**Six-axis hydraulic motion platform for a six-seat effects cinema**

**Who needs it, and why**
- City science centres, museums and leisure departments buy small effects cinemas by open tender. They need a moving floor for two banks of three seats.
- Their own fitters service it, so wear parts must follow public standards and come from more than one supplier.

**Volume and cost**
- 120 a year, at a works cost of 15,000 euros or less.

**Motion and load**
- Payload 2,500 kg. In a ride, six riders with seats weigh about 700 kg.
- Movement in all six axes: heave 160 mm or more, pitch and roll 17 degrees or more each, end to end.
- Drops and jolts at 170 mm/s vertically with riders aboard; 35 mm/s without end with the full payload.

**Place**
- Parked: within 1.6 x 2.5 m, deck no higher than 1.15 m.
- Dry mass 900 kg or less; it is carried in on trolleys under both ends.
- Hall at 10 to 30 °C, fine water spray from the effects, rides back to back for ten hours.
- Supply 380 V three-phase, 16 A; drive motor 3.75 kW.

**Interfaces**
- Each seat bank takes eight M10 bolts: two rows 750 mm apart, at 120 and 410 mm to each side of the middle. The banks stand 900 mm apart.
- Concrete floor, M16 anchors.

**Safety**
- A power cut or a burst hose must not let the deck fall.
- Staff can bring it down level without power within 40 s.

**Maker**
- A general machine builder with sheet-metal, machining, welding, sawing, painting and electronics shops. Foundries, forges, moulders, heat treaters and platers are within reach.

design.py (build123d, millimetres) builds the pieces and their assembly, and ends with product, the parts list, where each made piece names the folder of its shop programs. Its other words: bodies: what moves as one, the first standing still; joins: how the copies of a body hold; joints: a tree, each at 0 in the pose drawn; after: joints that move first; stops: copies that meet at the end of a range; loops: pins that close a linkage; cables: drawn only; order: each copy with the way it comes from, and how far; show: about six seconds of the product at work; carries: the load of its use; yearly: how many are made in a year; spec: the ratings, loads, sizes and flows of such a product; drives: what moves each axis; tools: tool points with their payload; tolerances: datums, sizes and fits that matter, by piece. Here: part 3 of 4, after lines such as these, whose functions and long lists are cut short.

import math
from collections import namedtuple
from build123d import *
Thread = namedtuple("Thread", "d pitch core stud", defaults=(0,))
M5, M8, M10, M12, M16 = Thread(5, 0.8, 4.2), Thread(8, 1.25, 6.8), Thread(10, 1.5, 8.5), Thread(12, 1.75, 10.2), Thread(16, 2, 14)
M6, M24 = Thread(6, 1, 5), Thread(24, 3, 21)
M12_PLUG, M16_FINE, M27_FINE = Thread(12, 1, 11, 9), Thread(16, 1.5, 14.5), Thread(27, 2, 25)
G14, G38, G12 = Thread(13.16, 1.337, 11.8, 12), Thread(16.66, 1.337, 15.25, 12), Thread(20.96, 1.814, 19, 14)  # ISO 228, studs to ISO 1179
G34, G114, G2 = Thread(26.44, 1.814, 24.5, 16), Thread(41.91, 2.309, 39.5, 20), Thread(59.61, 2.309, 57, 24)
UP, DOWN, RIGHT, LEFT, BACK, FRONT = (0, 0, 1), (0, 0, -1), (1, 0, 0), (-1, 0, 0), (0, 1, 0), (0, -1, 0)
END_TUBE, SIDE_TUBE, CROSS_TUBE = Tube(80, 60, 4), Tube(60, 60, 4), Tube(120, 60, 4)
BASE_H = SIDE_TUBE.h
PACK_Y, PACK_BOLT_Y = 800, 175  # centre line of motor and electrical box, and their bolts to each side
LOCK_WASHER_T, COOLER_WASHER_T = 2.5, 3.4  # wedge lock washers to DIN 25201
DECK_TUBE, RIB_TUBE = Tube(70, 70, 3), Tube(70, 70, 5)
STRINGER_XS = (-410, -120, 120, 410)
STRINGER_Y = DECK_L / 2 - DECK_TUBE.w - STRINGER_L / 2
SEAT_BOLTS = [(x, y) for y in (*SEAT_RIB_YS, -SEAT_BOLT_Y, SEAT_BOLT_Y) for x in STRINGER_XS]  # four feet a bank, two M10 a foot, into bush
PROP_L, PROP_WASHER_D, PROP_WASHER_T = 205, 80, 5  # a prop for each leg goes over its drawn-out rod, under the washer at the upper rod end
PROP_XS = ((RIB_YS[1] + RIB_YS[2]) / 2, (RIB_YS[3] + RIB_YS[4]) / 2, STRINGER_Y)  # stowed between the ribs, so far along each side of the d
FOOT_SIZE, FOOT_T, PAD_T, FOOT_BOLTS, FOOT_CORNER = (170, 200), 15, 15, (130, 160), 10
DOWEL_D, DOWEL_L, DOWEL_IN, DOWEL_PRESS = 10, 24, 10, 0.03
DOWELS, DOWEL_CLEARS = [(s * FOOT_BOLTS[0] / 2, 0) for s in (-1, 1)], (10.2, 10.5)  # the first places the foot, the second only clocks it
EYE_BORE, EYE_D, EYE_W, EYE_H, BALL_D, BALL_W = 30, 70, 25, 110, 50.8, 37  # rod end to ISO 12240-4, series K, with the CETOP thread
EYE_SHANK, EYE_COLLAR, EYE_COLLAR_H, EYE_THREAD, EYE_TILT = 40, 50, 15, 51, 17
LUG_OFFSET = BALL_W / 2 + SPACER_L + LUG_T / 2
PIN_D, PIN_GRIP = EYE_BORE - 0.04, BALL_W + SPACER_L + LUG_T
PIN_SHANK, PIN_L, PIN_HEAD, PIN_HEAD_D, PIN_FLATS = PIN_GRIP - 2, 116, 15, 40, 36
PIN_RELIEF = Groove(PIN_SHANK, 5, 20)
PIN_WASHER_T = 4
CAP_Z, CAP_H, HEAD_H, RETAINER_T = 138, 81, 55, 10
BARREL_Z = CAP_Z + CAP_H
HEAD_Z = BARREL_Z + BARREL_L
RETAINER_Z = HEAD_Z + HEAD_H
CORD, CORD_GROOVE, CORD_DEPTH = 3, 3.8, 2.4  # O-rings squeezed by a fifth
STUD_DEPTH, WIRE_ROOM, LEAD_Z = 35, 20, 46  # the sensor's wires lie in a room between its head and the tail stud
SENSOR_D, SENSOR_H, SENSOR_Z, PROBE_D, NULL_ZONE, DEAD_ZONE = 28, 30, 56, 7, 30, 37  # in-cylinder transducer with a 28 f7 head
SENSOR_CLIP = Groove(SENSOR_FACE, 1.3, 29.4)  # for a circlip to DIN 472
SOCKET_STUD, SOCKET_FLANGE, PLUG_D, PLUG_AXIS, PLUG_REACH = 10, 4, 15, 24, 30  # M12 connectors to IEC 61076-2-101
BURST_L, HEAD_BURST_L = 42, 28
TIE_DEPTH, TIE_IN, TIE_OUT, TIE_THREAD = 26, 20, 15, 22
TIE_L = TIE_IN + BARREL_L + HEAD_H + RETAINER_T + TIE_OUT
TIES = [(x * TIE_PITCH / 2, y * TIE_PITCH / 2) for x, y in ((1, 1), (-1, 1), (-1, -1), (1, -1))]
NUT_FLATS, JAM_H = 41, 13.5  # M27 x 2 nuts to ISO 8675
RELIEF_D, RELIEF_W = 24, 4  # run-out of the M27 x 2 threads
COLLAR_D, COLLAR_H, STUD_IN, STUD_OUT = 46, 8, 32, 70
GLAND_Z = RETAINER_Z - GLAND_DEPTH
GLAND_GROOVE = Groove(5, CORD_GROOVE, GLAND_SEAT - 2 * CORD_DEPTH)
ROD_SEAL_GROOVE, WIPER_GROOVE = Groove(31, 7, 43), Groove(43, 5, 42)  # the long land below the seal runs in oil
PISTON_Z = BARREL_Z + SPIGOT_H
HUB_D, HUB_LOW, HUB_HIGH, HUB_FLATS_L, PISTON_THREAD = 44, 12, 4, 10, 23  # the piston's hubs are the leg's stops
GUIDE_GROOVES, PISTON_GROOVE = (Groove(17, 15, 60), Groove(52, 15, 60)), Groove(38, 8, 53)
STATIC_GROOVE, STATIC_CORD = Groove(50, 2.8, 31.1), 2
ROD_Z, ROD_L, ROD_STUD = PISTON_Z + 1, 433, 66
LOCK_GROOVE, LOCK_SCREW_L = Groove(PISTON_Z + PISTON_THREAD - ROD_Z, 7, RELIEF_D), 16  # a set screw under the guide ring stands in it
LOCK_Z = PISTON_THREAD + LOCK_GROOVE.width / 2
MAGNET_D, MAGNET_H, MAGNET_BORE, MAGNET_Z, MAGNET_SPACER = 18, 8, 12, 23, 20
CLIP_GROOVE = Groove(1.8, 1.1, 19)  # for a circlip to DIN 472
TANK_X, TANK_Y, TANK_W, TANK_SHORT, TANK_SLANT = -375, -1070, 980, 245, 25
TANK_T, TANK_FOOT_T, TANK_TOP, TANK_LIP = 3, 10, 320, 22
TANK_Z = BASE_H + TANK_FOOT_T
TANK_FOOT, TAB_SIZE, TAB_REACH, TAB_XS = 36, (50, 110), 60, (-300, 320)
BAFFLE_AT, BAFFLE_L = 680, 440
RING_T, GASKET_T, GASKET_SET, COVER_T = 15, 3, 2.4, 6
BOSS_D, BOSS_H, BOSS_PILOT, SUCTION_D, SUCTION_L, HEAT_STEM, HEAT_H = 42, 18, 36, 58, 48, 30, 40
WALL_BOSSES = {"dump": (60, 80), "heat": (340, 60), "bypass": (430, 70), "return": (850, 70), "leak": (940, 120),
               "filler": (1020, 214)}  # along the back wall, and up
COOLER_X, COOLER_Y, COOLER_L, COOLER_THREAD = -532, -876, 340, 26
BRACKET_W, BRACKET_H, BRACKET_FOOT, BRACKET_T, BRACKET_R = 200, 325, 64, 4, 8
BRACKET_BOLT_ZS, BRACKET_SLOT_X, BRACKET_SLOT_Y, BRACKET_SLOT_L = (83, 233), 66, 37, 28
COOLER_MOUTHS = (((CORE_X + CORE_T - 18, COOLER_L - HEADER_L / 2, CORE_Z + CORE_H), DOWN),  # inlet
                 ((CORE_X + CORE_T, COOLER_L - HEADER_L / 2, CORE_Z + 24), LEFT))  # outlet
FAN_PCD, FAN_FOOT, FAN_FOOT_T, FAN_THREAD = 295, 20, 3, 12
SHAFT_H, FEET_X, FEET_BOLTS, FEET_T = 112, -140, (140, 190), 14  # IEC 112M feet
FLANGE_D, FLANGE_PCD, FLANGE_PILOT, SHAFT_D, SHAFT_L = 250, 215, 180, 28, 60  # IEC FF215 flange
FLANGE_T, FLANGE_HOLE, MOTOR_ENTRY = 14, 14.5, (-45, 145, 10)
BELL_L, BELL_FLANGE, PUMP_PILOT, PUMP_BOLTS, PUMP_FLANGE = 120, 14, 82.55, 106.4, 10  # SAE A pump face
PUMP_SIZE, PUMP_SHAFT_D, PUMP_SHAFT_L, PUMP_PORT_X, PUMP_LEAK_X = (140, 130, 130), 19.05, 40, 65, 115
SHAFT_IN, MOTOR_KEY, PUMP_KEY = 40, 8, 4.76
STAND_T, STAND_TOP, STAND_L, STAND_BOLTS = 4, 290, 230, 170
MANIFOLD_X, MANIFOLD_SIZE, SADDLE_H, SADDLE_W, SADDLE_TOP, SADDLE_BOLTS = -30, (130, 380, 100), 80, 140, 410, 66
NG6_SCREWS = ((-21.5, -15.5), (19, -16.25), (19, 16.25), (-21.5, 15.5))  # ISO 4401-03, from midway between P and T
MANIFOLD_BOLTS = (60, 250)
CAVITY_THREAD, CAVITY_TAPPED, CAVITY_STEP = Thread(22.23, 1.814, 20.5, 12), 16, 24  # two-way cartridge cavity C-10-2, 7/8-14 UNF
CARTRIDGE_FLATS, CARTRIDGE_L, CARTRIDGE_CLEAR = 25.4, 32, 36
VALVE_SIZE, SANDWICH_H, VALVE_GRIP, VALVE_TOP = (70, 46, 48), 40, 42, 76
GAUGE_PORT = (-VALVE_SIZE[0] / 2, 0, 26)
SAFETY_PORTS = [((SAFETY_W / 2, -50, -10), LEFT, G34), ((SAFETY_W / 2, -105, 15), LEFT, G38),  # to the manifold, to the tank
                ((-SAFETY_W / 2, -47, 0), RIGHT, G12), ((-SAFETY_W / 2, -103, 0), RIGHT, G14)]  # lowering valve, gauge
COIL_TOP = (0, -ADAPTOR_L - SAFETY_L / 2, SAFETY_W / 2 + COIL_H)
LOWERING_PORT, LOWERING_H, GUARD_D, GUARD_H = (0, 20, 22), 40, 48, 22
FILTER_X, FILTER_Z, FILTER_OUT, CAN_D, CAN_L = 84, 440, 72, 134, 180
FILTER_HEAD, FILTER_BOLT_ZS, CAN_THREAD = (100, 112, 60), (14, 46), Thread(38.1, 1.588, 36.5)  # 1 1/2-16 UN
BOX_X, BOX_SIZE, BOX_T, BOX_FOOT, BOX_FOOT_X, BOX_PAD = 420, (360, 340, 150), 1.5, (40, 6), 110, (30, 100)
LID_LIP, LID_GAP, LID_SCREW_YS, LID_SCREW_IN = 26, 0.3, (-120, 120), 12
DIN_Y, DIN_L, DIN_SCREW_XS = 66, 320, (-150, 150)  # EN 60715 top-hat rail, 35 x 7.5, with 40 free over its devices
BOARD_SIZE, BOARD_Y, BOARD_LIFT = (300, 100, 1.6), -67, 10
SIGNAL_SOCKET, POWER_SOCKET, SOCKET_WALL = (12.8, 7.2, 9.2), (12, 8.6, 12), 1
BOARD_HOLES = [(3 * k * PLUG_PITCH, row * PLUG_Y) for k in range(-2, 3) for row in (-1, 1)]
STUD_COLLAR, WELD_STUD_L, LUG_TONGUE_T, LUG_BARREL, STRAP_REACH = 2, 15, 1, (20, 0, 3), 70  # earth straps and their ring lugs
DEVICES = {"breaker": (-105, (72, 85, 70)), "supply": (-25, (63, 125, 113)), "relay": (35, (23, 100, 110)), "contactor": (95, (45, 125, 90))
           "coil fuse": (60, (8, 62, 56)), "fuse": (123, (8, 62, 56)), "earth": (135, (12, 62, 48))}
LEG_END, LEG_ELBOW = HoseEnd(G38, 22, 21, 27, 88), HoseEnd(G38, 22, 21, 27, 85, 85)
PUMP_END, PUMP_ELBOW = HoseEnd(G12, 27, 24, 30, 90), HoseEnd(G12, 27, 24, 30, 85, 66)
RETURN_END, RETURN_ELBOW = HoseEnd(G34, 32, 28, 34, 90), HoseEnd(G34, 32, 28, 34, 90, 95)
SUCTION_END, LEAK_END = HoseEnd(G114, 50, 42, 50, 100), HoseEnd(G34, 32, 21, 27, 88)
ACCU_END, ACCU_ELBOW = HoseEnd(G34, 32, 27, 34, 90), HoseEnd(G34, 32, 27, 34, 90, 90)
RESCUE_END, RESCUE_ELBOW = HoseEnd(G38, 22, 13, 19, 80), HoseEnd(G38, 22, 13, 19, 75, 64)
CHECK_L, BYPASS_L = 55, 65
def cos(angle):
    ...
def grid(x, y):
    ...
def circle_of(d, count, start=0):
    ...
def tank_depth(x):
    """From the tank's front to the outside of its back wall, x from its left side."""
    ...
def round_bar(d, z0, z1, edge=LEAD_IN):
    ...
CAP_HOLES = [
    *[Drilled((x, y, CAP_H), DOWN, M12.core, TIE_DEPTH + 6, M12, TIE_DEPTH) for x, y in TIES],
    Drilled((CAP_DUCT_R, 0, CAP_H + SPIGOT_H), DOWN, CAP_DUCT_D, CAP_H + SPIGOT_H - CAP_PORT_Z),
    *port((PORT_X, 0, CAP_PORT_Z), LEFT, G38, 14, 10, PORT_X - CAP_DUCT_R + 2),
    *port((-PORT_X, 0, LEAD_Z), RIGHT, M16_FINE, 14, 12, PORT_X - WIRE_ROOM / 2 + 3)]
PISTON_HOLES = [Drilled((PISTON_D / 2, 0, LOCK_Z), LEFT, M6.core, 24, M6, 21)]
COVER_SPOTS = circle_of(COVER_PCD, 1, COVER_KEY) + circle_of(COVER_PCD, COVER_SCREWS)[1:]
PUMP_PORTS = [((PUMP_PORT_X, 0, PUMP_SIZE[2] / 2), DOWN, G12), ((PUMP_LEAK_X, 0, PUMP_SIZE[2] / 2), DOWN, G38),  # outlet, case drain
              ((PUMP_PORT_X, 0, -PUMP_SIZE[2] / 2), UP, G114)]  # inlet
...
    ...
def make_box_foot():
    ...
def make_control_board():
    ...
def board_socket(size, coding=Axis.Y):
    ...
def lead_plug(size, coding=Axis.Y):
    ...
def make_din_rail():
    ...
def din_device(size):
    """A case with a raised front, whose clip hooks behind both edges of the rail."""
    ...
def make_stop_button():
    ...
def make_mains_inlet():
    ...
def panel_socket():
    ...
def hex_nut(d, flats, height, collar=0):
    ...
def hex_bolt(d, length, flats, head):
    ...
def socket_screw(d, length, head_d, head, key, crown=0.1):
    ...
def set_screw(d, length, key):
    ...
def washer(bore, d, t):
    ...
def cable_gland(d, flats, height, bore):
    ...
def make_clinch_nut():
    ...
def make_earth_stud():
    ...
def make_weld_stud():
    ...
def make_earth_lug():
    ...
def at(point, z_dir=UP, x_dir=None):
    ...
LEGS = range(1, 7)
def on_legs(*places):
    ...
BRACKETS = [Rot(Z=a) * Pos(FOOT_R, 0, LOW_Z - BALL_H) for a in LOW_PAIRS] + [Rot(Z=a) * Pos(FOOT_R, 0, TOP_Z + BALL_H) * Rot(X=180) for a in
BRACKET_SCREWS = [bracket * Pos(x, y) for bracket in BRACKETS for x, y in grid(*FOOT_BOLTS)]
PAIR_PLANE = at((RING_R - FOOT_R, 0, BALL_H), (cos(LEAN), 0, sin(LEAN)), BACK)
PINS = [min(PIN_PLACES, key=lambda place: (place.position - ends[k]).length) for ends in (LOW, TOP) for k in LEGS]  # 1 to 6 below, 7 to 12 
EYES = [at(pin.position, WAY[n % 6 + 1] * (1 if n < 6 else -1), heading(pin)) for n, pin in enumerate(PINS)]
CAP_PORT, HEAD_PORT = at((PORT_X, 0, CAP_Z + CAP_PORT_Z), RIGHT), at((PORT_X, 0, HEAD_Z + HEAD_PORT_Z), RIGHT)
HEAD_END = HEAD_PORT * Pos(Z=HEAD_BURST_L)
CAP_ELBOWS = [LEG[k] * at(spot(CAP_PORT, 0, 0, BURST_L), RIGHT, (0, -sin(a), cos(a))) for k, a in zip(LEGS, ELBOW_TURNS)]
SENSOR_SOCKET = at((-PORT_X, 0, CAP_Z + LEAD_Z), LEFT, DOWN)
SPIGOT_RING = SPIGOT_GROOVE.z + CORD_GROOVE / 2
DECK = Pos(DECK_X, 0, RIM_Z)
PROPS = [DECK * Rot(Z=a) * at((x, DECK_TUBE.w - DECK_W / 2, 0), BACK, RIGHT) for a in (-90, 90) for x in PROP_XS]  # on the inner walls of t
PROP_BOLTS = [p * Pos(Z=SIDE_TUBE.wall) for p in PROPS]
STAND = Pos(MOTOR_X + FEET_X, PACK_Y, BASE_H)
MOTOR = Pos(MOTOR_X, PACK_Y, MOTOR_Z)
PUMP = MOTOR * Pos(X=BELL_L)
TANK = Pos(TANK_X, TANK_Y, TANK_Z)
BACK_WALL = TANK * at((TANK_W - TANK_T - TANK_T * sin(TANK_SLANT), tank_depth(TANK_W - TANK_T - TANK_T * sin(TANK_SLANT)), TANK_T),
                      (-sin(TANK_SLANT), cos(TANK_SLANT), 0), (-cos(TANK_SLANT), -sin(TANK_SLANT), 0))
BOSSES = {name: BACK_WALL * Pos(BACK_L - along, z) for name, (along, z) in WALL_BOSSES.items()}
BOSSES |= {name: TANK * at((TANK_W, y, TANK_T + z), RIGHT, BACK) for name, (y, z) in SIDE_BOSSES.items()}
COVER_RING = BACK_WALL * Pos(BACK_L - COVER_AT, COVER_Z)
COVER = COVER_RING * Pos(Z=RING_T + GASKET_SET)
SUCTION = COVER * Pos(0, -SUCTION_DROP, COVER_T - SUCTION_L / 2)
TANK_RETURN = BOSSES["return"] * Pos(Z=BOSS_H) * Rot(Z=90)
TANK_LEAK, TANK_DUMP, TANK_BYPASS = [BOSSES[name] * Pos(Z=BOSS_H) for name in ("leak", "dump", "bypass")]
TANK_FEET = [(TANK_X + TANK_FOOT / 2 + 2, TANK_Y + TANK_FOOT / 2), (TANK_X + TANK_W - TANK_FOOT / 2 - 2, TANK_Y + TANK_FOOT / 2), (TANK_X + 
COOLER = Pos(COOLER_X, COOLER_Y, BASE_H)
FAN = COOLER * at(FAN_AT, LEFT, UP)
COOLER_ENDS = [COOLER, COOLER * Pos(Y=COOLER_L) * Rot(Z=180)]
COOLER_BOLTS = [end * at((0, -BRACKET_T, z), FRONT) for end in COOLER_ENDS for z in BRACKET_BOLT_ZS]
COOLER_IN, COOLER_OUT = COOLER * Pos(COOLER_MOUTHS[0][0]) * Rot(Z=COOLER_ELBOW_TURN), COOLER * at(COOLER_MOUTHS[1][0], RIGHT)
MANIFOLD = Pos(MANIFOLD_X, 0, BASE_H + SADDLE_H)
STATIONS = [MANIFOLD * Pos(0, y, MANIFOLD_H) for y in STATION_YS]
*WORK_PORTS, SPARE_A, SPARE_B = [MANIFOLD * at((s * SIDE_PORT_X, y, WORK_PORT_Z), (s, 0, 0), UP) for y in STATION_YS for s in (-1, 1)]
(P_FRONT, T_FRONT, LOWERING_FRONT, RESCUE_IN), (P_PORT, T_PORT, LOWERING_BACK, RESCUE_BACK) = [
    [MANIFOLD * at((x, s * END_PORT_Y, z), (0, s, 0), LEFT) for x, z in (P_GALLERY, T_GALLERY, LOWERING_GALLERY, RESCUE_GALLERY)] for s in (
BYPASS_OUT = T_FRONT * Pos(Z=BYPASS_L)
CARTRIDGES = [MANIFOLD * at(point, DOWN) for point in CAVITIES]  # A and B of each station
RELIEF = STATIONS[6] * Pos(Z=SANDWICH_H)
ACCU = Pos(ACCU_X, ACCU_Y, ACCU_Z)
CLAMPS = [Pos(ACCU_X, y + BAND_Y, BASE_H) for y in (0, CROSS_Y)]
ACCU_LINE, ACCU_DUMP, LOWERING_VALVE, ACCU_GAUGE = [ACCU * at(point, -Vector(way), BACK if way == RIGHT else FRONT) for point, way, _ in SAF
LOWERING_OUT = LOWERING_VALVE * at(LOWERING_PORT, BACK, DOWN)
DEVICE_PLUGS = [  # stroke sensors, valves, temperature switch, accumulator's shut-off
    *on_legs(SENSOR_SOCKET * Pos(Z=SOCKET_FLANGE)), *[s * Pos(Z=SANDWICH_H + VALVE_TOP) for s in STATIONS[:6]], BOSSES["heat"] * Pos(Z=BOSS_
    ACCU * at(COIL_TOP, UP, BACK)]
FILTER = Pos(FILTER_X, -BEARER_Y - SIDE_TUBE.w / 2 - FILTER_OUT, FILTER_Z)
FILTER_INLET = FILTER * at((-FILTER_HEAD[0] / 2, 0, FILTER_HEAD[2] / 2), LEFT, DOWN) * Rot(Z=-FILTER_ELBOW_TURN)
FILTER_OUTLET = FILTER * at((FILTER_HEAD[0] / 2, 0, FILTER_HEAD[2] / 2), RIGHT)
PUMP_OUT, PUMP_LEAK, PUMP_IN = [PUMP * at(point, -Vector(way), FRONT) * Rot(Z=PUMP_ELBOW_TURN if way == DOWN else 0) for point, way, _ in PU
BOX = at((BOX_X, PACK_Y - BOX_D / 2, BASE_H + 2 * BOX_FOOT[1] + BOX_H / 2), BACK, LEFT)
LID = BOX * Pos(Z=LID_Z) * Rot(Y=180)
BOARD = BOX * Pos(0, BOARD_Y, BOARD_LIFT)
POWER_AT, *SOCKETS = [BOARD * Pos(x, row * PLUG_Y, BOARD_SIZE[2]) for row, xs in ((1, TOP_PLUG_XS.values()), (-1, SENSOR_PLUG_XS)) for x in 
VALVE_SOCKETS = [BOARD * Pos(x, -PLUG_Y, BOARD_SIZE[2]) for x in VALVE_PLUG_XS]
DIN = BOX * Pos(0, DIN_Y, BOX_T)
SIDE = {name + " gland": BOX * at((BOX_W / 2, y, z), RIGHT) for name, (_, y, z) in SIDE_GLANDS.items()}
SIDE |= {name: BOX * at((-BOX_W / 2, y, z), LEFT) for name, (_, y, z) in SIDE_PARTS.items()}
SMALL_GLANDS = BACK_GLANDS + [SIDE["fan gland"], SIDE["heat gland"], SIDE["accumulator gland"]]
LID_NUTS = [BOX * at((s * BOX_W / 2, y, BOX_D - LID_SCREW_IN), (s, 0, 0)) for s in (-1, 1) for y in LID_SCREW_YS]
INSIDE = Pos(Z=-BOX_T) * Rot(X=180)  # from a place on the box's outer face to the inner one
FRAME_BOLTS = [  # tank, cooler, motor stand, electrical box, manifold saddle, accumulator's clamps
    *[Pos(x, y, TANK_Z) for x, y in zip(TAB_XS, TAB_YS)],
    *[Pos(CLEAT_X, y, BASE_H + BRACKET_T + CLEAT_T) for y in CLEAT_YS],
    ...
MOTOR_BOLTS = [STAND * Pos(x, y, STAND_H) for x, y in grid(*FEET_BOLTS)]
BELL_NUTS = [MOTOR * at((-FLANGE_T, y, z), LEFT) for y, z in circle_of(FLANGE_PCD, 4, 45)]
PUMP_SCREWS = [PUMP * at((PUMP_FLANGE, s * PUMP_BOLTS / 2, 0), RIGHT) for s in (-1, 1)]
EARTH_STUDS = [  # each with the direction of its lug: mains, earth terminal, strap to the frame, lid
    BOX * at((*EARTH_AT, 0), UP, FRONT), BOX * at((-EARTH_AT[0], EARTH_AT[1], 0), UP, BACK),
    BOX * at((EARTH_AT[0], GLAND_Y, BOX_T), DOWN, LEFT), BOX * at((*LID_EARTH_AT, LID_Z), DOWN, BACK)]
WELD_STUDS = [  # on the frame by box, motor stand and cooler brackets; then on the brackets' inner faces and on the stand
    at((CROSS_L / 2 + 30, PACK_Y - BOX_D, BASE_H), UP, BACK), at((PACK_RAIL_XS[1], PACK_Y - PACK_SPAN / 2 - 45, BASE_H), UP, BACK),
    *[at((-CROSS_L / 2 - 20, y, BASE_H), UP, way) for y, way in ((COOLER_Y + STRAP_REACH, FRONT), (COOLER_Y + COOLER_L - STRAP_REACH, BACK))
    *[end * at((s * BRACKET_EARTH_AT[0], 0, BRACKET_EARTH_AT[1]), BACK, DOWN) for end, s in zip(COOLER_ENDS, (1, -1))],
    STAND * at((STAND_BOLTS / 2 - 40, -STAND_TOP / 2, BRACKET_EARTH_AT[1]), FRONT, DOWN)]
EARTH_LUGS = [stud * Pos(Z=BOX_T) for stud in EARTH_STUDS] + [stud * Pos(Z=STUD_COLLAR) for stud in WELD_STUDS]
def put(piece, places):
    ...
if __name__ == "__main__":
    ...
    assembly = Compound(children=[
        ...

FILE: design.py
        *put(make_seat_stringer(), [DECK * Pos(x, s * STRINGER_Y) * Rot(Z=s * 90) for s in (-1, 1) for x in STRINGER_XS]),  # Seat stringer
        DECK * Pos(Z=DECK_TUBE.h / 2) * make_deck_sheet(),  # Deck sheet-1
        *put(make_leg_prop(), [p * Pos(Z=SIDE_TUBE.h / 2) for p in PROPS]),  # Leg prop
        *put(make_joint_pad(), [b * Pos(Z=-FOOT_T - PAD_T) for b in BRACKETS]),  # Joint pad
        *put(turned(round_bar(DOWEL_D, 0, DOWEL_L)), [b * Pos(x, y, -FOOT_T - DOWEL_IN) for b in BRACKETS for x, y in DOWELS]),  # Dowel
        *put(make_lug_foot(), [b * Pos(Z=-FOOT_T) for b in BRACKETS]),  # Lug foot
        *put(make_lug(), [b * PAIR_PLANE * Pos(Z=-LUG_OFFSET) for b in BRACKETS]),  # Lug
        *put(washer(13, 19.5, LOCK_WASHER_T), BRACKET_SCREWS),  # Bracket washer
        *put(hex_bolt(12, 30, 18, 7.5), [p * Pos(Z=LOCK_WASHER_T) for p in BRACKET_SCREWS]),  # Bracket screw
        *put(make_rod_end(), EYES),  # Rod end
        *put(make_rod_end_ball(), PINS),  # Rod end ball
        *put(make_joint_pin(), [p * Pos(Z=BALL_W / 2) * Rot(X=180) for p in PINS]),  # Joint pin
        *put(make_cone_spacer(), [p * Pos(Z=-BALL_W / 2) * Rot(X=180) for p in PINS]),  # Cone spacer
        *put(washer(25, 44, PIN_WASHER_T), [p * Pos(Z=BALL_W / 2 - PIN_GRIP) * Rot(X=180) for p in PINS]),  # Pin washer
        *put(hex_nut(24, 36, 21.5, 7.2), [p * Pos(Z=BALL_W / 2 - PIN_GRIP - PIN_WASHER_T) * Rot(X=180) for p in PINS]),  # Pin nut
        *put(hex_nut(M27_FINE.d, NUT_FLATS, JAM_H), [e * Pos(Z=EYE_H + (0 if n < 6 else PROP_WASHER_T)) for n, e in enumerate(EYES)]),  # Jam nut
        *put(make_prop_washer(), [e * Pos(Z=EYE_H) for e in EYES[6:]]),  # Prop washer
        *put(make_tail_stud(), on_legs(CAP_Z)),  # Tail stud
        *put(make_cylinder_cap(), on_legs(CAP_Z)),  # Cylinder cap
        *put(make_cylinder_barrel(), on_legs(BARREL_Z)),  # Cylinder barrel
        *put(make_cylinder_head(), on_legs(HEAD_Z)),  # Cylinder head
        *put(make_gland_bush(), on_legs(GLAND_Z)),  # Gland bush
        *put(make_gland_retainer(), on_legs(RETAINER_Z)),  # Gland retainer
        *put(make_tie_rod(), on_legs(*[Pos(x, y, BARREL_Z - TIE_IN) for x, y in TIES])),  # Tie rod
        *put(hex_nut(12, 18, 10.8), on_legs(*[Pos(x, y, RETAINER_Z + RETAINER_T) for x, y in TIES])),  # Tie rod nut
        *put(o_ring(58, CORD), on_legs(BARREL_Z + SPIGOT_RING, HEAD_Z - SPIGOT_RING)),  # Barrel O-ring
        *put(o_ring(53, CORD), on_legs(GLAND_Z + GLAND_GROOVE.z + CORD_GROOVE / 2)),  # Gland O-ring
        *put(make_rod_seal(), on_legs(GLAND_Z + ROD_SEAL_GROOVE.z)),  # Rod seal
        *put(make_wiper(), on_legs(GLAND_Z + WIPER_GROOVE.z)),  # Wiper
        *put(make_piston_rod(), on_legs(ROD_Z)),  # Piston rod
        *put(make_piston(), on_legs(PISTON_Z)),  # Piston
        *put(make_piston_seal(), on_legs(PISTON_Z + PISTON_GROOVE.z)),  # Piston seal
        *put(make_guide_ring(), on_legs(*[PISTON_Z + groove.z for groove in GUIDE_GROOVES])),  # Guide ring
        *put(o_ring(27.5, STATIC_CORD), on_legs(PISTON_Z + STATIC_GROOVE.z + STATIC_GROOVE.width / 2)),  # Piston O-ring
        *put(set_screw(6, LOCK_SCREW_L, 3), on_legs(at((RELIEF_D / 2 + LOCK_SCREW_L, 0, PISTON_Z + LOCK_Z), RIGHT))),  # Piston set screw

        *put(make_stroke_sensor(), on_legs(CAP_Z + SENSOR_Z)),  # Stroke sensor
        *put(circlip(SENSOR_CLIP, 2.9), on_legs(CAP_Z)),  # Sensor clip
        *put(washer(MAGNET_BORE, MAGNET_D - 0.1, MAGNET_H), on_legs(ROD_Z + MAGNET_Z)),  # Sensor magnet
        *put(washer(MAGNET_BORE, MAGNET_D - 0.2, MAGNET_SPACER), on_legs(ROD_Z + MAGNET_Z - MAGNET_SPACER)),  # Magnet spacer
        *put(circlip(CLIP_GROOVE, 2.2), on_legs(ROD_Z)),  # Magnet clip
        *put(make_sensor_socket(), on_legs(SENSOR_SOCKET)),  # Sensor socket
        *put(make_device_plug(), DEVICE_PLUGS),  # Device plug
        *put(in_line_valve(LEG_END, BURST_L), on_legs(CAP_PORT)),  # Hose burst valve
        *put(in_line_valve(LEG_END, HEAD_BURST_L), on_legs(HEAD_PORT)),  # Head burst valve
        *put(hose_end(LEG_END), on_legs(HEAD_END)),  # Leg hose end
        TANK * make_tank_floor(),  # Tank floor-1
        TANK * Pos(Z=TANK_T) * make_tank_shell(),  # Tank shell-1
        BACK_WALL * make_tank_back(),  # Tank back-1
        TANK * Pos(Z=TANK_TOP - TANK_Z) * Rot(X=180) * make_tank_top(),  # Tank top-1
        TANK * at((BAFFLE_AT, tank_depth(BAFFLE_AT - TANK_T) - TANK_T / cos(TANK_SLANT), TANK_T + 1), LEFT, FRONT) * make_baffle(),  # Baffle-1
        *put(make_tank_foot(), [Pos(x, y, BASE_H) for x, y in TANK_FEET]),  # Tank foot
        *put(make_tank_tab(), [Pos(x, y + 20 - TAB_SIZE[1] / 2, BASE_H) for x, y in zip(TAB_XS, TAB_YS)]),  # Tank tab
        *put(make_tank_boss(), BOSSES.values()),  # Tank boss
        COVER_RING * make_cover_ring(),  # Cover ring-1
        COVER_RING * Pos(Z=RING_T) * make_cover_gasket(),  # Cover gasket-1
        COVER * make_access_cover(),  # Access cover-1
        SUCTION * make_suction_boss(),  # Suction boss-1
        *put(socket_screw(8, 20, 13, 8, 6), [COVER * Pos(x, y, COVER_T) for x, y in COVER_SPOTS]),  # Cover screw
        SUCTION * Rot(X=180) * make_strainer(),  # Suction strainer-1
        BOSSES["drain"] * Pos(Z=BOSS_H) * make_drain_cock(),  # Drain cock-1
        BOSSES["level"] * Pos(Z=BOSS_H) * make_level_glass(),  # Level glass-1
        BOSSES["heat"] * Pos(Z=BOSS_H) * make_temperature_switch(),  # Temperature switch-1
        BOSSES["filler"] * Pos(Z=BOSS_H) * make_filler_breather(),  # Filler breather-1
        COOLER * make_oil_cooler(),  # Oil cooler-1
        FAN * make_cooler_fan(),  # Cooler fan-1
        *put(socket_screw(6, 12, 10, 6, 5), [FAN * Pos(x, y, FAN_FOOT_T) for x, y in circle_of(FAN_PCD, 4, 45)]),  # Fan screw
        *put(make_cooler_bracket(), COOLER_ENDS),  # Cooler bracket
        *put(make_foot_cleat(), [end * Pos(s * BRACKET_SLOT_X, -BRACKET_T, BRACKET_T) for end, s in zip(COOLER_ENDS, (1, -1))]),  # Foot cleat
        *put(washer(17, 30.7, COOLER_WASHER_T), COOLER_BOLTS),  # Cooler washer
        *put(hex_bolt(16, 30, 24, 10), [p * Pos(Z=COOLER_WASHER_T) for p in COOLER_BOLTS]),  # Cooler bolt
        STAND * make_motor_stand(),  # Motor stand-1
        MOTOR * make_pump_motor(),  # Pump motor-1
        MOTOR * keyed_shaft(SHAFT_D, SHAFT_L, MOTOR_KEY),  # Motor shaft-1
        MOTOR * make_coupling(),  # Coupling-1
        MOTOR * make_bell_housing(),  # Bell housing-1
        PUMP * make_vane_pump(),  # Vane pump-1
        PUMP * Rot(Z=180) * keyed_shaft(PUMP_SHAFT_D, PUMP_SHAFT_L, PUMP_KEY),  # Pump shaft-1
        *put(socket_screw(12, 50, 18, 12, 10), [p * Pos(Z=-FLANGE_T - BELL_FLANGE) * Rot(X=180) for p in BELL_NUTS]),  # Bell screw
        *put(washer(13, 24, 2.5), BELL_NUTS),  # Bell washer
        *put(hex_nut(12, 18, 10.8, 3.6), [p * Pos(Z=2.5) for p in BELL_NUTS]),  # Bell nut
        *put(socket_screw(10, 30, 16, 10, 8), [p * Pos(Z=LOCK_WASHER_T) for p in PUMP_SCREWS]),  # Pump screw
        *put(hex_bolt(10, 35, 16, 6.4), [p * Pos(Z=-STAND_T) * Rot(X=180) for p in MOTOR_BOLTS]),  # Motor bolt
        *put(washer(10.5, 20, 2), [p * Pos(Z=FEET_T) for p in MOTOR_BOLTS]),  # Motor washer
        *put(hex_nut(10, 16, 8.4, 3), [p * Pos(Z=FEET_T + 2) for p in MOTOR_BOLTS]),  # Motor nut
        Pos(MANIFOLD_X, 0, BASE_H) * make_manifold_saddle(),  # Manifold saddle-1
        MANIFOLD * make_manifold(),  # Manifold-1
        *put(socket_screw(8, 16, 13, 8, 6), [MANIFOLD * at((x, y, -STAND_T), DOWN) for x, y in grid(*MANIFOLD_BOLTS)]),  # Manifold screw
        *put(sandwich_valve((-1, 1)), STATIONS[:6]),  # Counterbalance valve
        *put(make_directional_valve(), [s * Pos(Z=SANDWICH_H) for s in STATIONS[:6]]),  # Directional valve
        STATIONS[6] * sandwich_valve((1,)),  # Lowering stop valve-1
        RELIEF * make_relief_valve(),  # Relief valve-1
        *put(make_pressure_gauge(), [RELIEF * at(GAUGE_PORT, LEFT), ACCU_GAUGE]),  # Pressure gauge
        *put(socket_screw(5, 90, 8.5, 5, 4), [s * Pos(x, y, SANDWICH_H + VALVE_GRIP) for s in STATIONS for x, y in NG6_SCREWS]),  # Valve screw
        *put(screw_in(G38, 22, 8), [LOWERING_FRONT, LOWERING_BACK, RESCUE_BACK, SPARE_A, SPARE_B]),  # Lowering plug
        *put(cartridge(round_bar(22, 7, 30)), CARTRIDGES[0:12:2]),  # Lowering check
        *put(cartridge(), CARTRIDGES[1:12:2]),  # Rescue check
        *put(screw_in(CAVITY_THREAD, CARTRIDGE_FLATS, 8), CARTRIDGES[12:]),  # Cavity plug
        P_PORT * in_line_valve(PUMP_END, CHECK_L),  # Check valve-1
        T_FRONT * in_line_valve(RETURN_END, BYPASS_L),  # Bypass valve-1
        *put(make_accumulator_clamp(), CLAMPS),  # Accumulator clamp
        ACCU * make_accumulator(),  # Accumulator-1
        ACCU * make_safety_block(),  # Safety block-1
        LOWERING_VALVE * make_lowering_valve(),  # Lowering valve-1
        ACCU_LINE * hose_end(ACCU_END),  # Accumulator hose end-1
        P_FRONT * hose_end(ACCU_ELBOW),  # Accumulator hose elbow-1
        RESCUE_IN * hose_end(RESCUE_END),  # Rescue hose end-1
        LOWERING_OUT * hose_end(RESCUE_ELBOW),  # Rescue hose elbow-1
        *put(hose_end(LEG_ELBOW), WORK_PORTS + CAP_ELBOWS + [PUMP_LEAK, ACCU_DUMP]),  # Leg hose elbow
        *put(hose_end(LEAK_END), [TANK_LEAK, TANK_DUMP]),  # Leak hose end
        P_PORT * Pos(Z=CHECK_L) * hose_end(PUMP_END),  # Pressure hose end-1
        PUMP_OUT * hose_end(PUMP_ELBOW),  # Pressure hose elbow-1
        *put(hose_end(RETURN_END), [T_PORT, TANK_BYPASS, FILTER_OUTLET, COOLER_OUT, BYPASS_OUT]),  # Return hose end
        *put(hose_end(RETURN_ELBOW), [COOLER_IN, TANK_RETURN, FILTER_INLET]),  # Return hose elbow
        *put(hose_end(SUCTION_END), [SUCTION * Pos(Z=SUCTION_L), PUMP_IN]),  # Suction hose end
        FILTER * make_filter_head(),  # Filter head-1
        FILTER * make_filter_can(),  # Filter can-1
        *put(socket_screw(8, 20, 13, 8, 6), [FILTER * at((0, FILTER_OUT + SIDE_TUBE.wall, z), BACK) for z in FILTER_BOLT_ZS]),  # Filter bolt
        *put(washer(10.7, 21, LOCK_WASHER_T), FRAME_BOLTS + PUMP_SCREWS + PROP_BOLTS),  # Lock washer
        *put(hex_bolt(10, 25, 16, 6.4), [p * Pos(Z=LOCK_WASHER_T) for p in FRAME_BOLTS + PROP_BOLTS]),  # Frame bolt
        BOX * make_electrical_box(),  # Electrical box-1
        LID * make_box_lid(),  # Box lid-1
        LID * Pos(Z=BOX_T) * make_lid_seal(),  # Lid seal-1
        *put(make_box_pad(), [Pos(BOX_X + s * BOX_FOOT_X, PACK_Y - LID_LIP / 2, BASE_H + BOX_FOOT[1]) for s in (-1, 1)]),  # Box pad
        *put(make_box_foot(), [Pos(BOX_X + s * BOX_FOOT_X, PACK_Y, BASE_H) for s in (-1, 1)]),  # Box foot
        *put(make_clinch_nut(), [p * INSIDE for p in LID_NUTS]),  # Lid nut
        *put(socket_screw(5, 10, 9.5, 2.75, 3, 0.7), [p * Pos(Z=BOX_T + LID_GAP) for p in LID_NUTS]),  # Lid screw
        *put(washer(3, 4.2, BOARD_LIFT), [BOX * Pos(x, BOARD_Y + y) for x, y in BOARD_HOLES]),  # Board standoff
        BOARD * make_control_board(),  # Control board-1
        *put(socket_screw(3, 8, 5.5, 3, 2.5), [BOARD * Pos(x, y, BOARD_SIZE[2]) for x, y in BOARD_HOLES]),  # Board screw
        *put(board_socket(SIGNAL_SOCKET), SOCKETS),  # Board socket
        *put(lead_plug(SIGNAL_SOCKET), SOCKETS),  # Lead plug
        *put(board_socket(SIGNAL_SOCKET, Axis.X), VALVE_SOCKETS),  # Valve socket
        *put(lead_plug(SIGNAL_SOCKET, Axis.X), VALVE_SOCKETS),  # Valve plug
        POWER_AT * board_socket(POWER_SOCKET),  # Power socket-1
        POWER_AT * lead_plug(POWER_SOCKET),  # Power plug-1
        DIN * make_din_rail(),  # DIN rail-1
        *put(socket_screw(5, 10, 9.5, 2.75, 3, 0.7), [DIN * Pos(x, 0, 1) for x in DIN_SCREW_XS]),  # Rail screw
        *put(hex_nut(5, 8, 4.7, 1.5), [BOX * at((x, DIN_Y, 0), DOWN) for x in DIN_SCREW_XS]),  # Rail nut
        DIN * Pos(X=DEVICES["breaker"][0]) * din_device(DEVICES["breaker"][1]),  # Circuit breaker-1
        DIN * Pos(X=DEVICES["supply"][0]) * din_device(DEVICES["supply"][1]),  # Power supply-1
        DIN * Pos(X=DEVICES["relay"][0]) * din_device(DEVICES["relay"][1]),  # Safety relay-1
        DIN * Pos(X=DEVICES["contactor"][0]) * din_device(DEVICES["contactor"][1]),  # Contactor-1
        DIN * Pos(X=DEVICES["coil fuse"][0]) * din_device(DEVICES["coil fuse"][1]),  # Coil fuse-1
        DIN * Pos(X=DEVICES["fuse"][0]) * din_device(DEVICES["fuse"][1]),  # Fan fuse-1
        DIN * Pos(X=DEVICES["earth"][0]) * din_device(DEVICES["earth"][1]),  # Earth terminal-1
        *put(make_earth_stud(), EARTH_STUDS),  # Earth stud
        *put(make_weld_stud(), WELD_STUDS),  # Earth weld stud
        *put(make_earth_lug(), EARTH_LUGS),  # Earth lug
        *put(hex_nut(6, 10, 5.2, 1.8), [p * Pos(Z=LUG_TONGUE_T) for p in EARTH_LUGS]),  # Earth nut
        *put(cable_gland(12, 15, 22, 6.5), SMALL_GLANDS),  # Cable gland
        *put(hex_nut(12, 18, 6), [p * INSIDE for p in SMALL_GLANDS]),  # Gland nut
        *put(cable_gland(16, 19, 25, 10), [SIDE["motor gland"], MOTOR * at(MOTOR_ENTRY, RIGHT)]),  # Motor gland
        *put(hex_nut(16, 22, 5), [SIDE[name] * INSIDE for name in ("motor gland", "link", "desk")]),  # Panel nut
        SIDE["stop"] * make_stop_button(),  # Stop button-1
        SIDE["stop"] * INSIDE * hex_nut(22, 27, 6),  # Stop button nut-1
        SIDE["mains"] * make_mains_inlet(),  # Mains inlet-1
        SIDE["mains"] * INSIDE * hex_nut(25, 30, 6),  # Mains inlet nut-1
        SIDE["link"] * panel_socket(),  # Link socket-1
        SIDE["desk"] * panel_socket(),  # Desk socket-1
    ])


# ---- Product
def made(name, material, finish, **more):
    return {name: {"folder": name.lower().replace(" ", "_"), "material": material, "finish": finish, **more}}


def bought(name, what, finish=None, material=None, grams=None, **more):
    given = {"finish": finish, "material": material, "grams": grams}
    return {name: {"bought": what, **{key: value for key, value in given.items() if value}, **more}}


def male(thread, z0, z1):
    return {"male": True, "d": thread.d, "pitch": thread.pitch, "from": [0, 0, z0], "to": [0, 0, z1]}


def female(thread, mouth, along, depth):
    return {"male": False, "d": thread.d, "pitch": thread.pitch, "from": list(mouth), "to": list(Vector(mouth) + Vector(along) * depth)}


def stud(thread, root, along):
    return female(thread, root, along, thread.stud) | {"male": True}


def fine(d):
    return Thread(d, 1.5, d - 1.5)


def fitting(name, what, end, grams):
    return bought(name, what, "#d9d2b8 zinc steel", "steel", grams, threads=[male(end.thread, 0, -end.thread.stud)])


def nut(name, what, thread, height, grams, finish="zinc steel"):
    return bought(name, what, finish, "steel", grams, threads=[female(thread, (0, 0, 0), UP, height)])


def names(piece, *numbers):
    return [f"{piece}-{n}" for n in numbers]


def every(piece, count):
    return names(piece, *range(1, count + 1))


def share(piece, k, each):
    """The copies that belong to the k-th leg, bracket or station."""
    return names(piece, *range(each * (k - 1) + 1, each * k + 1))


def step(copies, way=None, travel=0, **more):
    copies = [copies] if isinstance(copies, str) else copies
    return {"put": copies, **({"from": list(Vector(way)), "travel": travel} if way is not None else {}), **more}


def group(name, *steps):
    return {"group": name, "steps": list(steps)}


def welds(ones, others):
    return [[a, b, "weld"] for a in ones for b in others]


S235, S355, C45, CRMO = "mild steel S235", "structural steel S355", "steel C45", "alloy steel 42CrMo4"
BLACK, GREY, BLUE, DARK = "#2d2c2d paint", "#686a73 paint", "#2078d0 paint", "#26292b paint"
ROD_END = "rod end bearing SI30T/K, 30 bore, M27x2, 17 degrees of tilt"
INDUCTION_MOTOR = "induction motor 112M B35, 3.75 kW, 380 V, 1440 rpm, continuous duty"
VANE_PUMP = "variable vane pump 40 cm3, SAE A, 55 L/min, pressure compensator at 63 bar, torque limiter at 25 N m"
SIGNAL_PLUG, POWER_PLUG = "pluggable terminal block, 3 poles, pitch 3.81, 8 A", "pluggable terminal block, 2 poles, pitch 5.08, 12 A"

PIECES = {}

for entry in (
    *[made(name, S235, BLACK) for name in (
        "Base end", "Base side", "Near cross member", "Cross member", "Bearer", "Pack rail", "Tank rail", "Cooler rail", "Anchor tab", "Joint post",
        "Filter post", "Weld bush", "Joint pad", "Tank floor", "Tank shell", "Tank back", "Tank top", "Tank foot", "Tank tab", "Tank boss", "Cover ring",
        "Access cover", "Suction boss", "Motor stand", "Manifold saddle", "Box foot", "Box pad")],
    *[made(name, S235, GREY) for name in ("Deck end", "Deck side", "Deck rib", "Seat rib", "Seat stringer", "Deck sheet")],
    made("Baffle", S235, "steel"),  # the tank is painted outside only; its inside is bare and oiled
    made("Lug foot", S355, BLACK), made("Lug", S355, BLACK),
    made("Leg prop", S235, "red paint"), made("Prop washer", S355, "zinc steel"),
    made("Joint pin", CRMO, "zinc steel", threads=[male(M24, PIN_SHANK + PIN_RELIEF.width, PIN_L)]),
    made("Cone spacer", CRMO, "zinc steel"),
    made("Tail stud", CRMO, "zinc steel", threads=[male(M27_FINE, RELIEF_W, STUD_IN), male(M27_FINE, -STUD_OUT, -COLLAR_H - RELIEF_W)]),
    made("Cylinder cap", C45, "blackened steel", threads=[
        female(M27_FINE, (0, 0, 0), UP, STUD_DEPTH), *[female(hole.thread, hole.at, hole.along, hole.tapped) for hole in CAP_HOLES if hole.thread]]),
    made("Cylinder barrel", S355, BLUE), made("Cylinder head", C45, "blackened steel"),
    made("Gland bush", "phosphor bronze", "bronze"), made("Gland retainer", S235, "blackened steel"),
    made("Tie rod", CRMO, "blackened steel", threads=[male(M12, 0, TIE_THREAD), male(M12, TIE_L - TIE_THREAD, TIE_L)]),
    made("Piston rod", C45, "chrome", threads=[male(M27_FINE, 0, LOCK_GROOVE.z), male(M27_FINE, ROD_L - ROD_STUD + RELIEF_W, ROD_L)]),
    made("Piston", "ductile iron", "cast iron", threads=[female(M27_FINE, (0, 0, 0), UP, PISTON_THREAD), female(M6, PISTON_HOLES[0].at, LEFT, PISTON_HOLES[0].tapped)]),
    made("Cover gasket", "rubber NBR", "black rubber"),
    made("Cooler bracket", S235, BLUE), made("Foot cleat", S235, "zinc steel"),
    made("Manifold", "aluminium 6061-T6", "aluminium"),
    made("Electrical box", "steel DC01", DARK), made("Box lid", "steel DC01", DARK), made("Control board", "FR4", "green"),
    bought("Rod end", ROD_END, "zinc steel", "steel", 820, threads=[female(M27_FINE, (0, 0, EYE_H), DOWN, EYE_THREAD)]),
    bought("Rod end ball", ROD_END, "chrome", "bearing steel 100Cr6", 260),
    nut("Jam nut", "thin nut M27x2, ISO 8675", M27_FINE, JAM_H, 90), bought("Piston set screw", "ISO4026 M6x16"),
    bought("Pin washer", "ISO7089 M24"), bought("Pin nut", "ISO7040 M24"), bought("Tie rod nut", "ISO4032 M12"),
    bought("Dowel", "ISO2338 10x24"), bought("Bracket screw", "ISO4017 M12x30"), bought("Pump screw", "ISO4762 M10x30"),
    bought("Bell screw", "ISO4762 M12x50"), bought("Bell washer", "ISO7089 M12"), bought("Bell nut", "ISO7040 M12"),
    bought("Cover screw", "ISO4762 M8x20"), bought("Manifold screw", "ISO4762 M8x16"), bought("Valve screw", "ISO4762 M5x90"),
    bought("Cooler bolt", "ISO4017 M16x30"), bought("Filter bolt", "ISO4762 M8x20"),
    bought("Motor bolt", "ISO4017 M10x35"), bought("Motor washer", "ISO7089 M10"), bought("Motor nut", "ISO7040 M10"), bought("Frame bolt", "ISO4017 M10x25"),
    bought("Lock washer", "wedge lock washer M10, 10.7 x 21 x 2.5", "zinc steel", "steel", 4),
    bought("Bracket washer", "wedge lock washer M12, 13 x 19.5 x 2.5", "zinc steel", "steel", 3),
    bought("Cooler washer", "wedge lock washer M16, 17 x 30.7 x 3.4", "zinc steel", "steel", 11),
    bought("Barrel O-ring", "ORING 58x3", material="rubber NBR"), bought("Gland O-ring", "ORING 53x3", material="rubber NBR"),
    bought("Piston O-ring", "ORING 27.5x2", material="rubber NBR"),
    bought("Rod seal", "rod lip seal 35 x 43 x 6", "blue plastic", "TPU", 3), bought("Wiper", "rod wiper 35 x 42 x 4.5 / 8", "black rubber", "rubber NBR", 2),
    bought("Piston seal", "double-acting piston seal 63 x 53 x 7", "black rubber", "rubber NBR", 8),
    bought("Guide ring", "split guide ring 63 x 60 x 15, PTFE and bronze", "brown plastic", "PTFE", 12, flexible=True),
    bought("Stroke sensor", "in-cylinder linear position encoder, magnetostrictive, 170 mm, head 28 with O-ring seal, 24 V, 0.5 to 4.5 V out",
           "stainless steel", "stainless steel 304", 190),
    bought("Sensor clip", "circlip for bores, DIN 472, 28 x 1.2", "stainless steel", "stainless spring steel 301", 2, flexible=True),
    bought("Sensor socket", "socket M12, four poles, thread M16x1.5, for a click-in contact carrier, IP67", "nickel", "brass", 20,
           threads=[male(M16_FINE, 0, -SOCKET_STUD), male(M12_PLUG, SOCKET_FLANGE + 1, SOCKET_FLANGE + 1 + M12_PLUG.stud)]),
    bought("Device plug", "angled plug M12, keyed, four poles, 4 A, IP67, moulded on its lead", "black plastic", "TPU", 18, threads=[female(M12_PLUG, (0, 0, 1), UP, M12_PLUG.stud + 2)]),
    bought("Magnet spacer", "plain nylon spacer 18 x 12 x 20", "white plastic", "PA6", 3),
    *[bought(name, f"in-line hose burst valve G3/8, shuts at {flow} L/min, with bonded seal", "zinc steel", "steel", grams,
             threads=[male(G38, 0, -G38.stud), female(G38, (0, 0, length), DOWN, G38.stud + 3)])
      for name, flow, length, grams in (("Hose burst valve", 42, BURST_L, 110), ("Head burst valve", 30, HEAD_BURST_L, 75))],
    *[bought(name, what + ", for cavity C-10-2, with seals", "zinc steel", "steel", grams, threads=[male(CAVITY_THREAD, 0, -CAVITY_THREAD.stud)]) for name, what, grams in (
        ("Lowering check", "pressure-compensated flow regulator cartridge, 1 L/min, with leak-free check, nose to side", 150),
        ("Rescue check", "check valve cartridge, leak-free poppet, side to nose", 80), ("Cavity plug", "cavity plug, both ports open", 60))],
    bought("Lowering stop valve", "sandwich valve NG6, leak-free poppet from A to T, pilot-opened by 18 bar in B, bleed 0.4 from B to T, with face seals",
           "#4a4d52 paint", "steel", 1100),
    bought("Lowering valve", "manual pressure-reducing valve, 28 bar, 8 L/min, leak-free poppet, guarded push-to-open knob, G1/2 to G3/8, with seal", "red paint", "steel", 560,
           threads=[male(G12, 0, -G12.stud), female(G38, LOWERING_PORT, FRONT, G38.stud + 3)]),
    bought("Accumulator", "bladder accumulator 20 L, 100 bar, nitrogen at 25 bar, port G2", DARK, "steel", 45000, threads=[female(G2, (0, 0, 0), BACK, G2.stud + 4)]),
    bought("Accumulator clamp", "accumulator band clamp 220, rubber-lined, with foot and tightening screw", "zinc steel", "steel", 1300),
    bought("Safety block", "accumulator safety block DN20 with G2 swivel adaptor: relief valve at 80 bar, hand dump, leak-free shut-off with solenoid 24 V 0.8 A "
           "and a pressure switch at 40 bar", "#4a4d52 paint", "steel", 7000, threads=[
               stud(G2, (0, 0, 0), BACK), stud(M12_PLUG, Vector(COIL_TOP) + Vector(UP), UP),
               *[female(thread, point, way, thread.stud + 3) for point, way, thread in SAFETY_PORTS]]),
    bought("Bypass valve", "in-line check valve G3/4, opens at 3 bar, 150 L/min, with bonded seal", "zinc steel", "steel", 340,
           threads=[male(G34, 0, -G34.stud), female(G34, (0, 0, BYPASS_L), DOWN, G34.stud + 3)]),
    bought("Sensor magnet", "position magnet ring 18 x 12 x 8, in its non-magnetic sleeve", "dark grey plastic", "ferrite", 6),
    bought("Magnet clip", "circlip for bores, DIN 472, 18 x 1", "stainless steel", "stainless spring steel 301", 1, flexible=True),
    bought("Cable gland", "GLAND M12"), bought("Motor gland", "GLAND M16"), bought("Gland nut", "ISO4035 M12x1.5"),
    nut("Panel nut", "lock nut M16x1.5", fine(16), 5, 8), nut("Stop button nut", "lock nut M22x1.5", fine(22), 6, 12), nut("Mains inlet nut", "lock nut M25x1.5", fine(25), 6, 14),
    fitting("Leg hose end", "hose end DN12, straight, G3/8 with bonded seal", LEG_END, 190),
    fitting("Leg hose elbow", "hose end DN12, swept 90, G3/8 with bonded seal", LEG_ELBOW, 240),
    fitting("Pressure hose end", "hose end DN16, straight, G1/2 with bonded seal", PUMP_END, 270),
    fitting("Pressure hose elbow", "hose end DN16, swept 90, G1/2 with bonded seal", PUMP_ELBOW, 320),
    fitting("Return hose end", "hose end DN19, straight, G3/4 with bonded seal", RETURN_END, 360),
    fitting("Return hose elbow", "hose end DN19, swept 90, G3/4 with bonded seal", RETURN_ELBOW, 450),
    fitting("Suction hose end", "hose end DN32, straight, G1 1/4 with bonded seal", SUCTION_END, 800),
    fitting("Leak hose end", "hose end DN12, straight, G3/4 with bonded seal", LEAK_END, 260),
    fitting("Accumulator hose end", "hose end DN19 for pressure hose, straight, G3/4 with bonded seal", ACCU_END, 380),
    fitting("Accumulator hose elbow", "hose end DN19 for pressure hose, swept 90, G3/4 with bonded seal", ACCU_ELBOW, 470),
    fitting("Rescue hose end", "hose end DN6, straight, G3/8 with bonded seal", RESCUE_END, 120),
    fitting("Rescue hose elbow", "hose end DN6, swept 90, G3/8 with bonded seal", RESCUE_ELBOW, 140),
    bought("Suction strainer", "suction strainer G1 1/4, 150 micron, 100 L/min", "stainless steel", "stainless steel 304", 360, threads=[male(G114, 0, -G114.stud)]),
    bought("Drain cock", "drain ball cock G3/4 with hose tail 16 and seal", "nickel", "brass", 220, threads=[male(G34, 0, -G34.stud)]),
    bought("Lowering plug", "blanking plug G3/8 with seal", "zinc steel", "steel", 40, threads=[male(G38, 0, -G38.stud)]),
    bought("Level glass", "oil level sight glass G3/4 with seal", "aluminium", "aluminium", 35, threads=[male(G34, 0, -G34.stud)]),
    bought("Temperature switch", "oil temperature switch G3/4, opens at 60 C, 24 V", "brass", "brass", 180,
           threads=[male(G34, 0, -HEAT_STEM), male(M12_PLUG, HEAT_H + 1, HEAT_H + 1 + M12_PLUG.stud)]),
    bought("Filler breather", "angled filler breather G3/4, 10 micron", "black plastic", "PA6", 110, threads=[male(G34, 0, -G34.stud)]),
    bought("Oil cooler", "air-blast oil cooler core with shroud, 60 L/min, 0.15 kW/K", "#a9a9a0 paint", "aluminium", 6200, threads=[
        *[female(M16, (0, y, z), way, COOLER_THREAD) for y, way in ((0, BACK), (COOLER_L, FRONT)) for z in BRACKET_BOLT_ZS],
        *[female(G34, point, way, 20) for point, way in COOLER_MOUTHS], *[female(M6, point, RIGHT, FAN_THREAD) for point in FAN_HOLES]]),
    bought("Cooler fan", "axial fan 250 with guard, 230 V 90 W, with thermal cut-out", DARK, "steel", 2300), bought("Fan screw", "ISO4762 M6x12"),
    bought("Motor shaft", INDUCTION_MOTOR, "steel", "steel", 500), bought("Pump shaft", VANE_PUMP, "steel", "steel", 180),
    bought("Pump motor", INDUCTION_MOTOR, "#39434a paint", "cast iron", 41500, threads=[female(M16_FINE, MOTOR_ENTRY, LEFT, 12)]),
    bought("Coupling", "jaw coupling size 28, keyed 28 and 19.05, with set screws", "aluminium", "aluminium", 750),
    bought("Bell housing", "bell housing 250 to SAE A", DARK, "aluminium", 2600, threads=[female(M10, (BELL_L, s * PUMP_BOLTS / 2, 0), LEFT, 18) for s in (-1, 1)]),
    bought("Vane pump", VANE_PUMP, DARK, "cast iron", 12000, threads=[female(thread, point, way, thread.stud + 4) for point, way, thread in PUMP_PORTS]),
    bought("Counterbalance valve", "dual counterbalance sandwich valve NG6, 40 L/min, pilot ratio 4.5, set to 70 bar, with face seals", "#4a4d52 paint", "steel", 1300),
    bought("Directional valve", "proportional directional valve NG6, 4/3, A and B to T at centre, 32 L/min at 10 bar, two solenoids 24 V 1.2 A, with face seals",
           DARK, "cast iron", 2000, threads=[male(M12_PLUG, VALVE_TOP + 1, VALVE_TOP + 1 + M12_PLUG.stud)]),
    bought("Relief valve", "relief valve NG6, set to 70 bar, with face seals", "#4a4d52 paint", "steel", 1400, threads=[female(G14, GAUGE_PORT, RIGHT, G14.stud + 3)]),
    bought("Pressure gauge", "pressure gauge 0 to 100 bar, G1/4", "stainless steel", "stainless steel 304", 120, threads=[male(G14, 0, -G14.stud)]),
    bought("Check valve", "in-line check valve G1/2", "zinc steel", "steel", 220, threads=[male(G12, 0, -G12.stud), female(G12, (0, 0, CHECK_L), DOWN, 17)]),
    bought("Filter head", "spin-on return filter head G3/4, with bypass", "#3c3f42 paint", "aluminium", 900, threads=[
        male(CAN_THREAD, 0, -16), *[female(G34, (s * FILTER_HEAD[0] / 2, 0, FILTER_HEAD[2] / 2), (-s, 0, 0), 20) for s in (-1, 1)],
        *[female(M8, (0, FILTER_OUT, z), FRONT, 20) for z in FILTER_BOLT_ZS]]),
    bought("Filter can", "spin-on oil filter, 10 micron", "white paint", "steel", 1100, threads=[female(CAN_THREAD, (0, 0, 0), DOWN, 20)]),
    bought("Post plug", "ribbed tube plug 60 x 60", "black plastic", "LDPE", 20),
    bought("Lid nut", "CLINCH M5"), bought("Lid screw", "ISO7380 M5x10"), bought("Rail screw", "ISO7380 M5x10"), bought("Rail nut", "ISO7040 M5"),
    bought("Board standoff", "STANDOFF M3x10"), bought("Board screw", "ISO4762 M3x8"), bought("Earth stud", "STUD M6x20"), bought("Earth nut", "ISO7040 M6"),
    bought("Earth weld stud", "weld stud for earthing, M6 x 15, flange 13", "steel", "steel", 4, threads=[male(M6, STUD_COLLAR, WELD_STUD_L)]),
    bought("Earth lug", "toothed ring lug M6, crimped, 4 mm2", "tin", "copper", 2),
    bought("Fan fuse", "two-level terminal, neutral through, live by a fuse 5 x 20, T 1 A 250 V, rail clip", "light grey plastic", "PA6 V0", 20),
    bought("Coil fuse", "two-level terminal, 0 V through, 24 V by a fuse 5 x 20, T 1.6 A, rail clip", "light grey plastic", "PA6 V0", 20),
    bought("Earth terminal", "earth terminal block, six clamps, rail clip", "#9bbf2e plastic", "PA6 V0", 45),
    bought("Board socket", "socket of a " + SIGNAL_PLUG, "green plastic", "PA6 V0", 1), bought("Lead plug", "plug of a " + SIGNAL_PLUG, "green plastic", "PA6 V0", 2),
    bought("Valve socket", "socket of a coded " + SIGNAL_PLUG, "green plastic", "PA6 V0", 1), bought("Valve plug", "plug of a coded " + SIGNAL_PLUG, "green plastic", "PA6 V0", 2),
    bought("Lid seal", "self-adhesive closed-cell foam seal 8 x 5, oil-resistant", "black rubber", "foam", 12),
    bought("Power socket", "socket of a " + POWER_PLUG, "green plastic", "PA6 V0", 1), bought("Power plug", "plug of a " + POWER_PLUG, "green plastic", "PA6 V0", 3),
    bought("DIN rail", "top-hat rail 35 x 7.5, 320 long", "zinc steel", "steel", 105),
    bought("Circuit breaker", "circuit breaker with residual-current trip (RCBO) 3P+N, C16, 30 mA, 400 V, rail clip", "light grey plastic", "PA6 V0", 480),
    bought("Power supply", "enclosed power supply 230 V to 24 V 10 A, fused, rail clip", "aluminium", "aluminium", 1000),
    bought("Safety relay", "safety relay 24 V, two channels with cross-fault detection, monitored reset, contacts 10 A, rail clip", "yellow plastic", "PA6 V0", 200),
    bought("Contactor", "contactor 12 A, 24 V coil, mirror contact, with overload relay 7 to 10 A, rail clip", "dark grey plastic", "PA6 V0", 620),
    bought("Stop button", "latching emergency stop button 22 mm, two break contacts, 24 V", "red plastic", "PA6 V0", 60, threads=[male(fine(22), 0, -12)]),
    bought("Mains inlet", "panel inlet M25, five poles, 400 V 20 A", "blue plastic", "PA6 V0", 70, threads=[male(fine(25), 0, -12)]),
    bought("Link socket", "panel socket M12, five poles, RS-232", "nickel", "brass", 25, threads=[male(fine(16), 0, -12)]),
    bought("Desk socket", "panel socket M12, eight poles, for the operator's emergency stop and reset buttons", "nickel", "brass", 25, threads=[male(fine(16), 0, -12)]),
):
    PIECES |= entry

RIBS = [*names("Deck rib", 1, 2), *every("Seat rib", 2), *names("Deck rib", 3, 4)]  # from the front
STRINGERS, SEAT_BUSHES = every("Seat stringer", 8), every("Weld bush", len(FRAME_BOLTS) + len(SEAT_BOLTS))[len(FRAME_BOLTS):]
PROP_BUSHES, PROP_LOCKS, PROP_SCREWS = [every(piece, n + len(PROPS))[n:] for piece, n in (
    ("Weld bush", len(FRAME_BOLTS) + len(SEAT_BOLTS)), ("Lock washer", len(FRAME_BOLTS) + len(PUMP_SCREWS)), ("Frame bolt", len(FRAME_BOLTS)))]
BODIES = {"frame": [], "pump drive": ["Motor shaft-1", "Coupling-1", "Pump shaft-1"], "deck": [
    *every("Deck end", 2), *every("Deck side", 2), *RIBS, *STRINGERS, *SEAT_BUSHES, "Deck sheet-1",
    *every("Leg prop", len(PROPS)), *PROP_BUSHES, *PROP_LOCKS, *PROP_SCREWS,
    *[name for piece in ("Joint pad", "Lug foot", "Lug") for name in share(piece, 2, 3)], *share("Dowel", 2, 6),
    *share("Bracket washer", 2, 12), *share("Bracket screw", 2, 12),
    *[name for piece in ("Rod end ball", "Joint pin", "Cone spacer", "Pin washer", "Pin nut") for name in share(piece, 2, 6)]]}
for k in LEGS:
    BODIES[f"barrel {k}"] = [
        *[f"{piece}-{k}" for piece in ("Cylinder barrel", "Rod end", "Jam nut", "Tail stud", "Cylinder cap", "Cylinder head", "Gland bush", "Gland retainer",
                                       "Gland O-ring", "Rod seal", "Wiper", "Stroke sensor", "Sensor clip", "Sensor socket", "Device plug", "Hose burst valve",
                                       "Head burst valve")],
        *share("Tie rod", k, 4), *share("Tie rod nut", k, 4), *share("Barrel O-ring", k, 2), f"Leg hose end-{k}", f"Leg hose elbow-{k + 12}"]
    BODIES[f"rod {k}"] = [
        *[f"{piece}-{k}" for piece in ("Piston rod", "Piston", "Piston seal", "Piston O-ring", "Piston set screw", "Sensor magnet", "Magnet spacer", "Magnet clip")],
        *share("Guide ring", k, 2), f"Rod end-{k + 6}", f"Jam nut-{k + 6}", f"Prop washer-{k}"]

ALL_SOCKETS = ["Power socket-1", *every("Board socket", len(SOCKETS)), *every("Valve socket", 6)]
ALL_PLUGS = ["Power plug-1", *every("Lead plug", len(SOCKETS)), *every("Valve plug", 6)]
BACK_BOSSES, RIGHT_BOSSES = every("Tank boss", len(WALL_BOSSES)), every("Tank boss", len(BOSSES))[len(WALL_BOSSES):]
RAIL_DEVICES = ("Circuit breaker", "Power supply", "Safety relay", "Contactor", "Coil fuse", "Fan fuse", "Earth terminal")
STUDDED = ("Base side-2", "Pack rail-2", "Base side-1", "Base side-1", *every("Cooler bracket", 2), "Motor stand-1")
BUSHED_TUBES = ["Tank rail-1", "Near cross member-1", "Cooler rail-1", "Near cross member-1", *names("Pack rail", 1, 2, 2, 1, 3, 4, 4, 3), *names("Bearer", 1, 1, 2, 2),
                *names("Cross member", 1, 1, 2, 2), *[rib for rib in RIBS[2:4] for _ in STRINGER_XS], *STRINGERS,
                *[side for side in every("Deck side", 2) for _ in PROP_XS]]
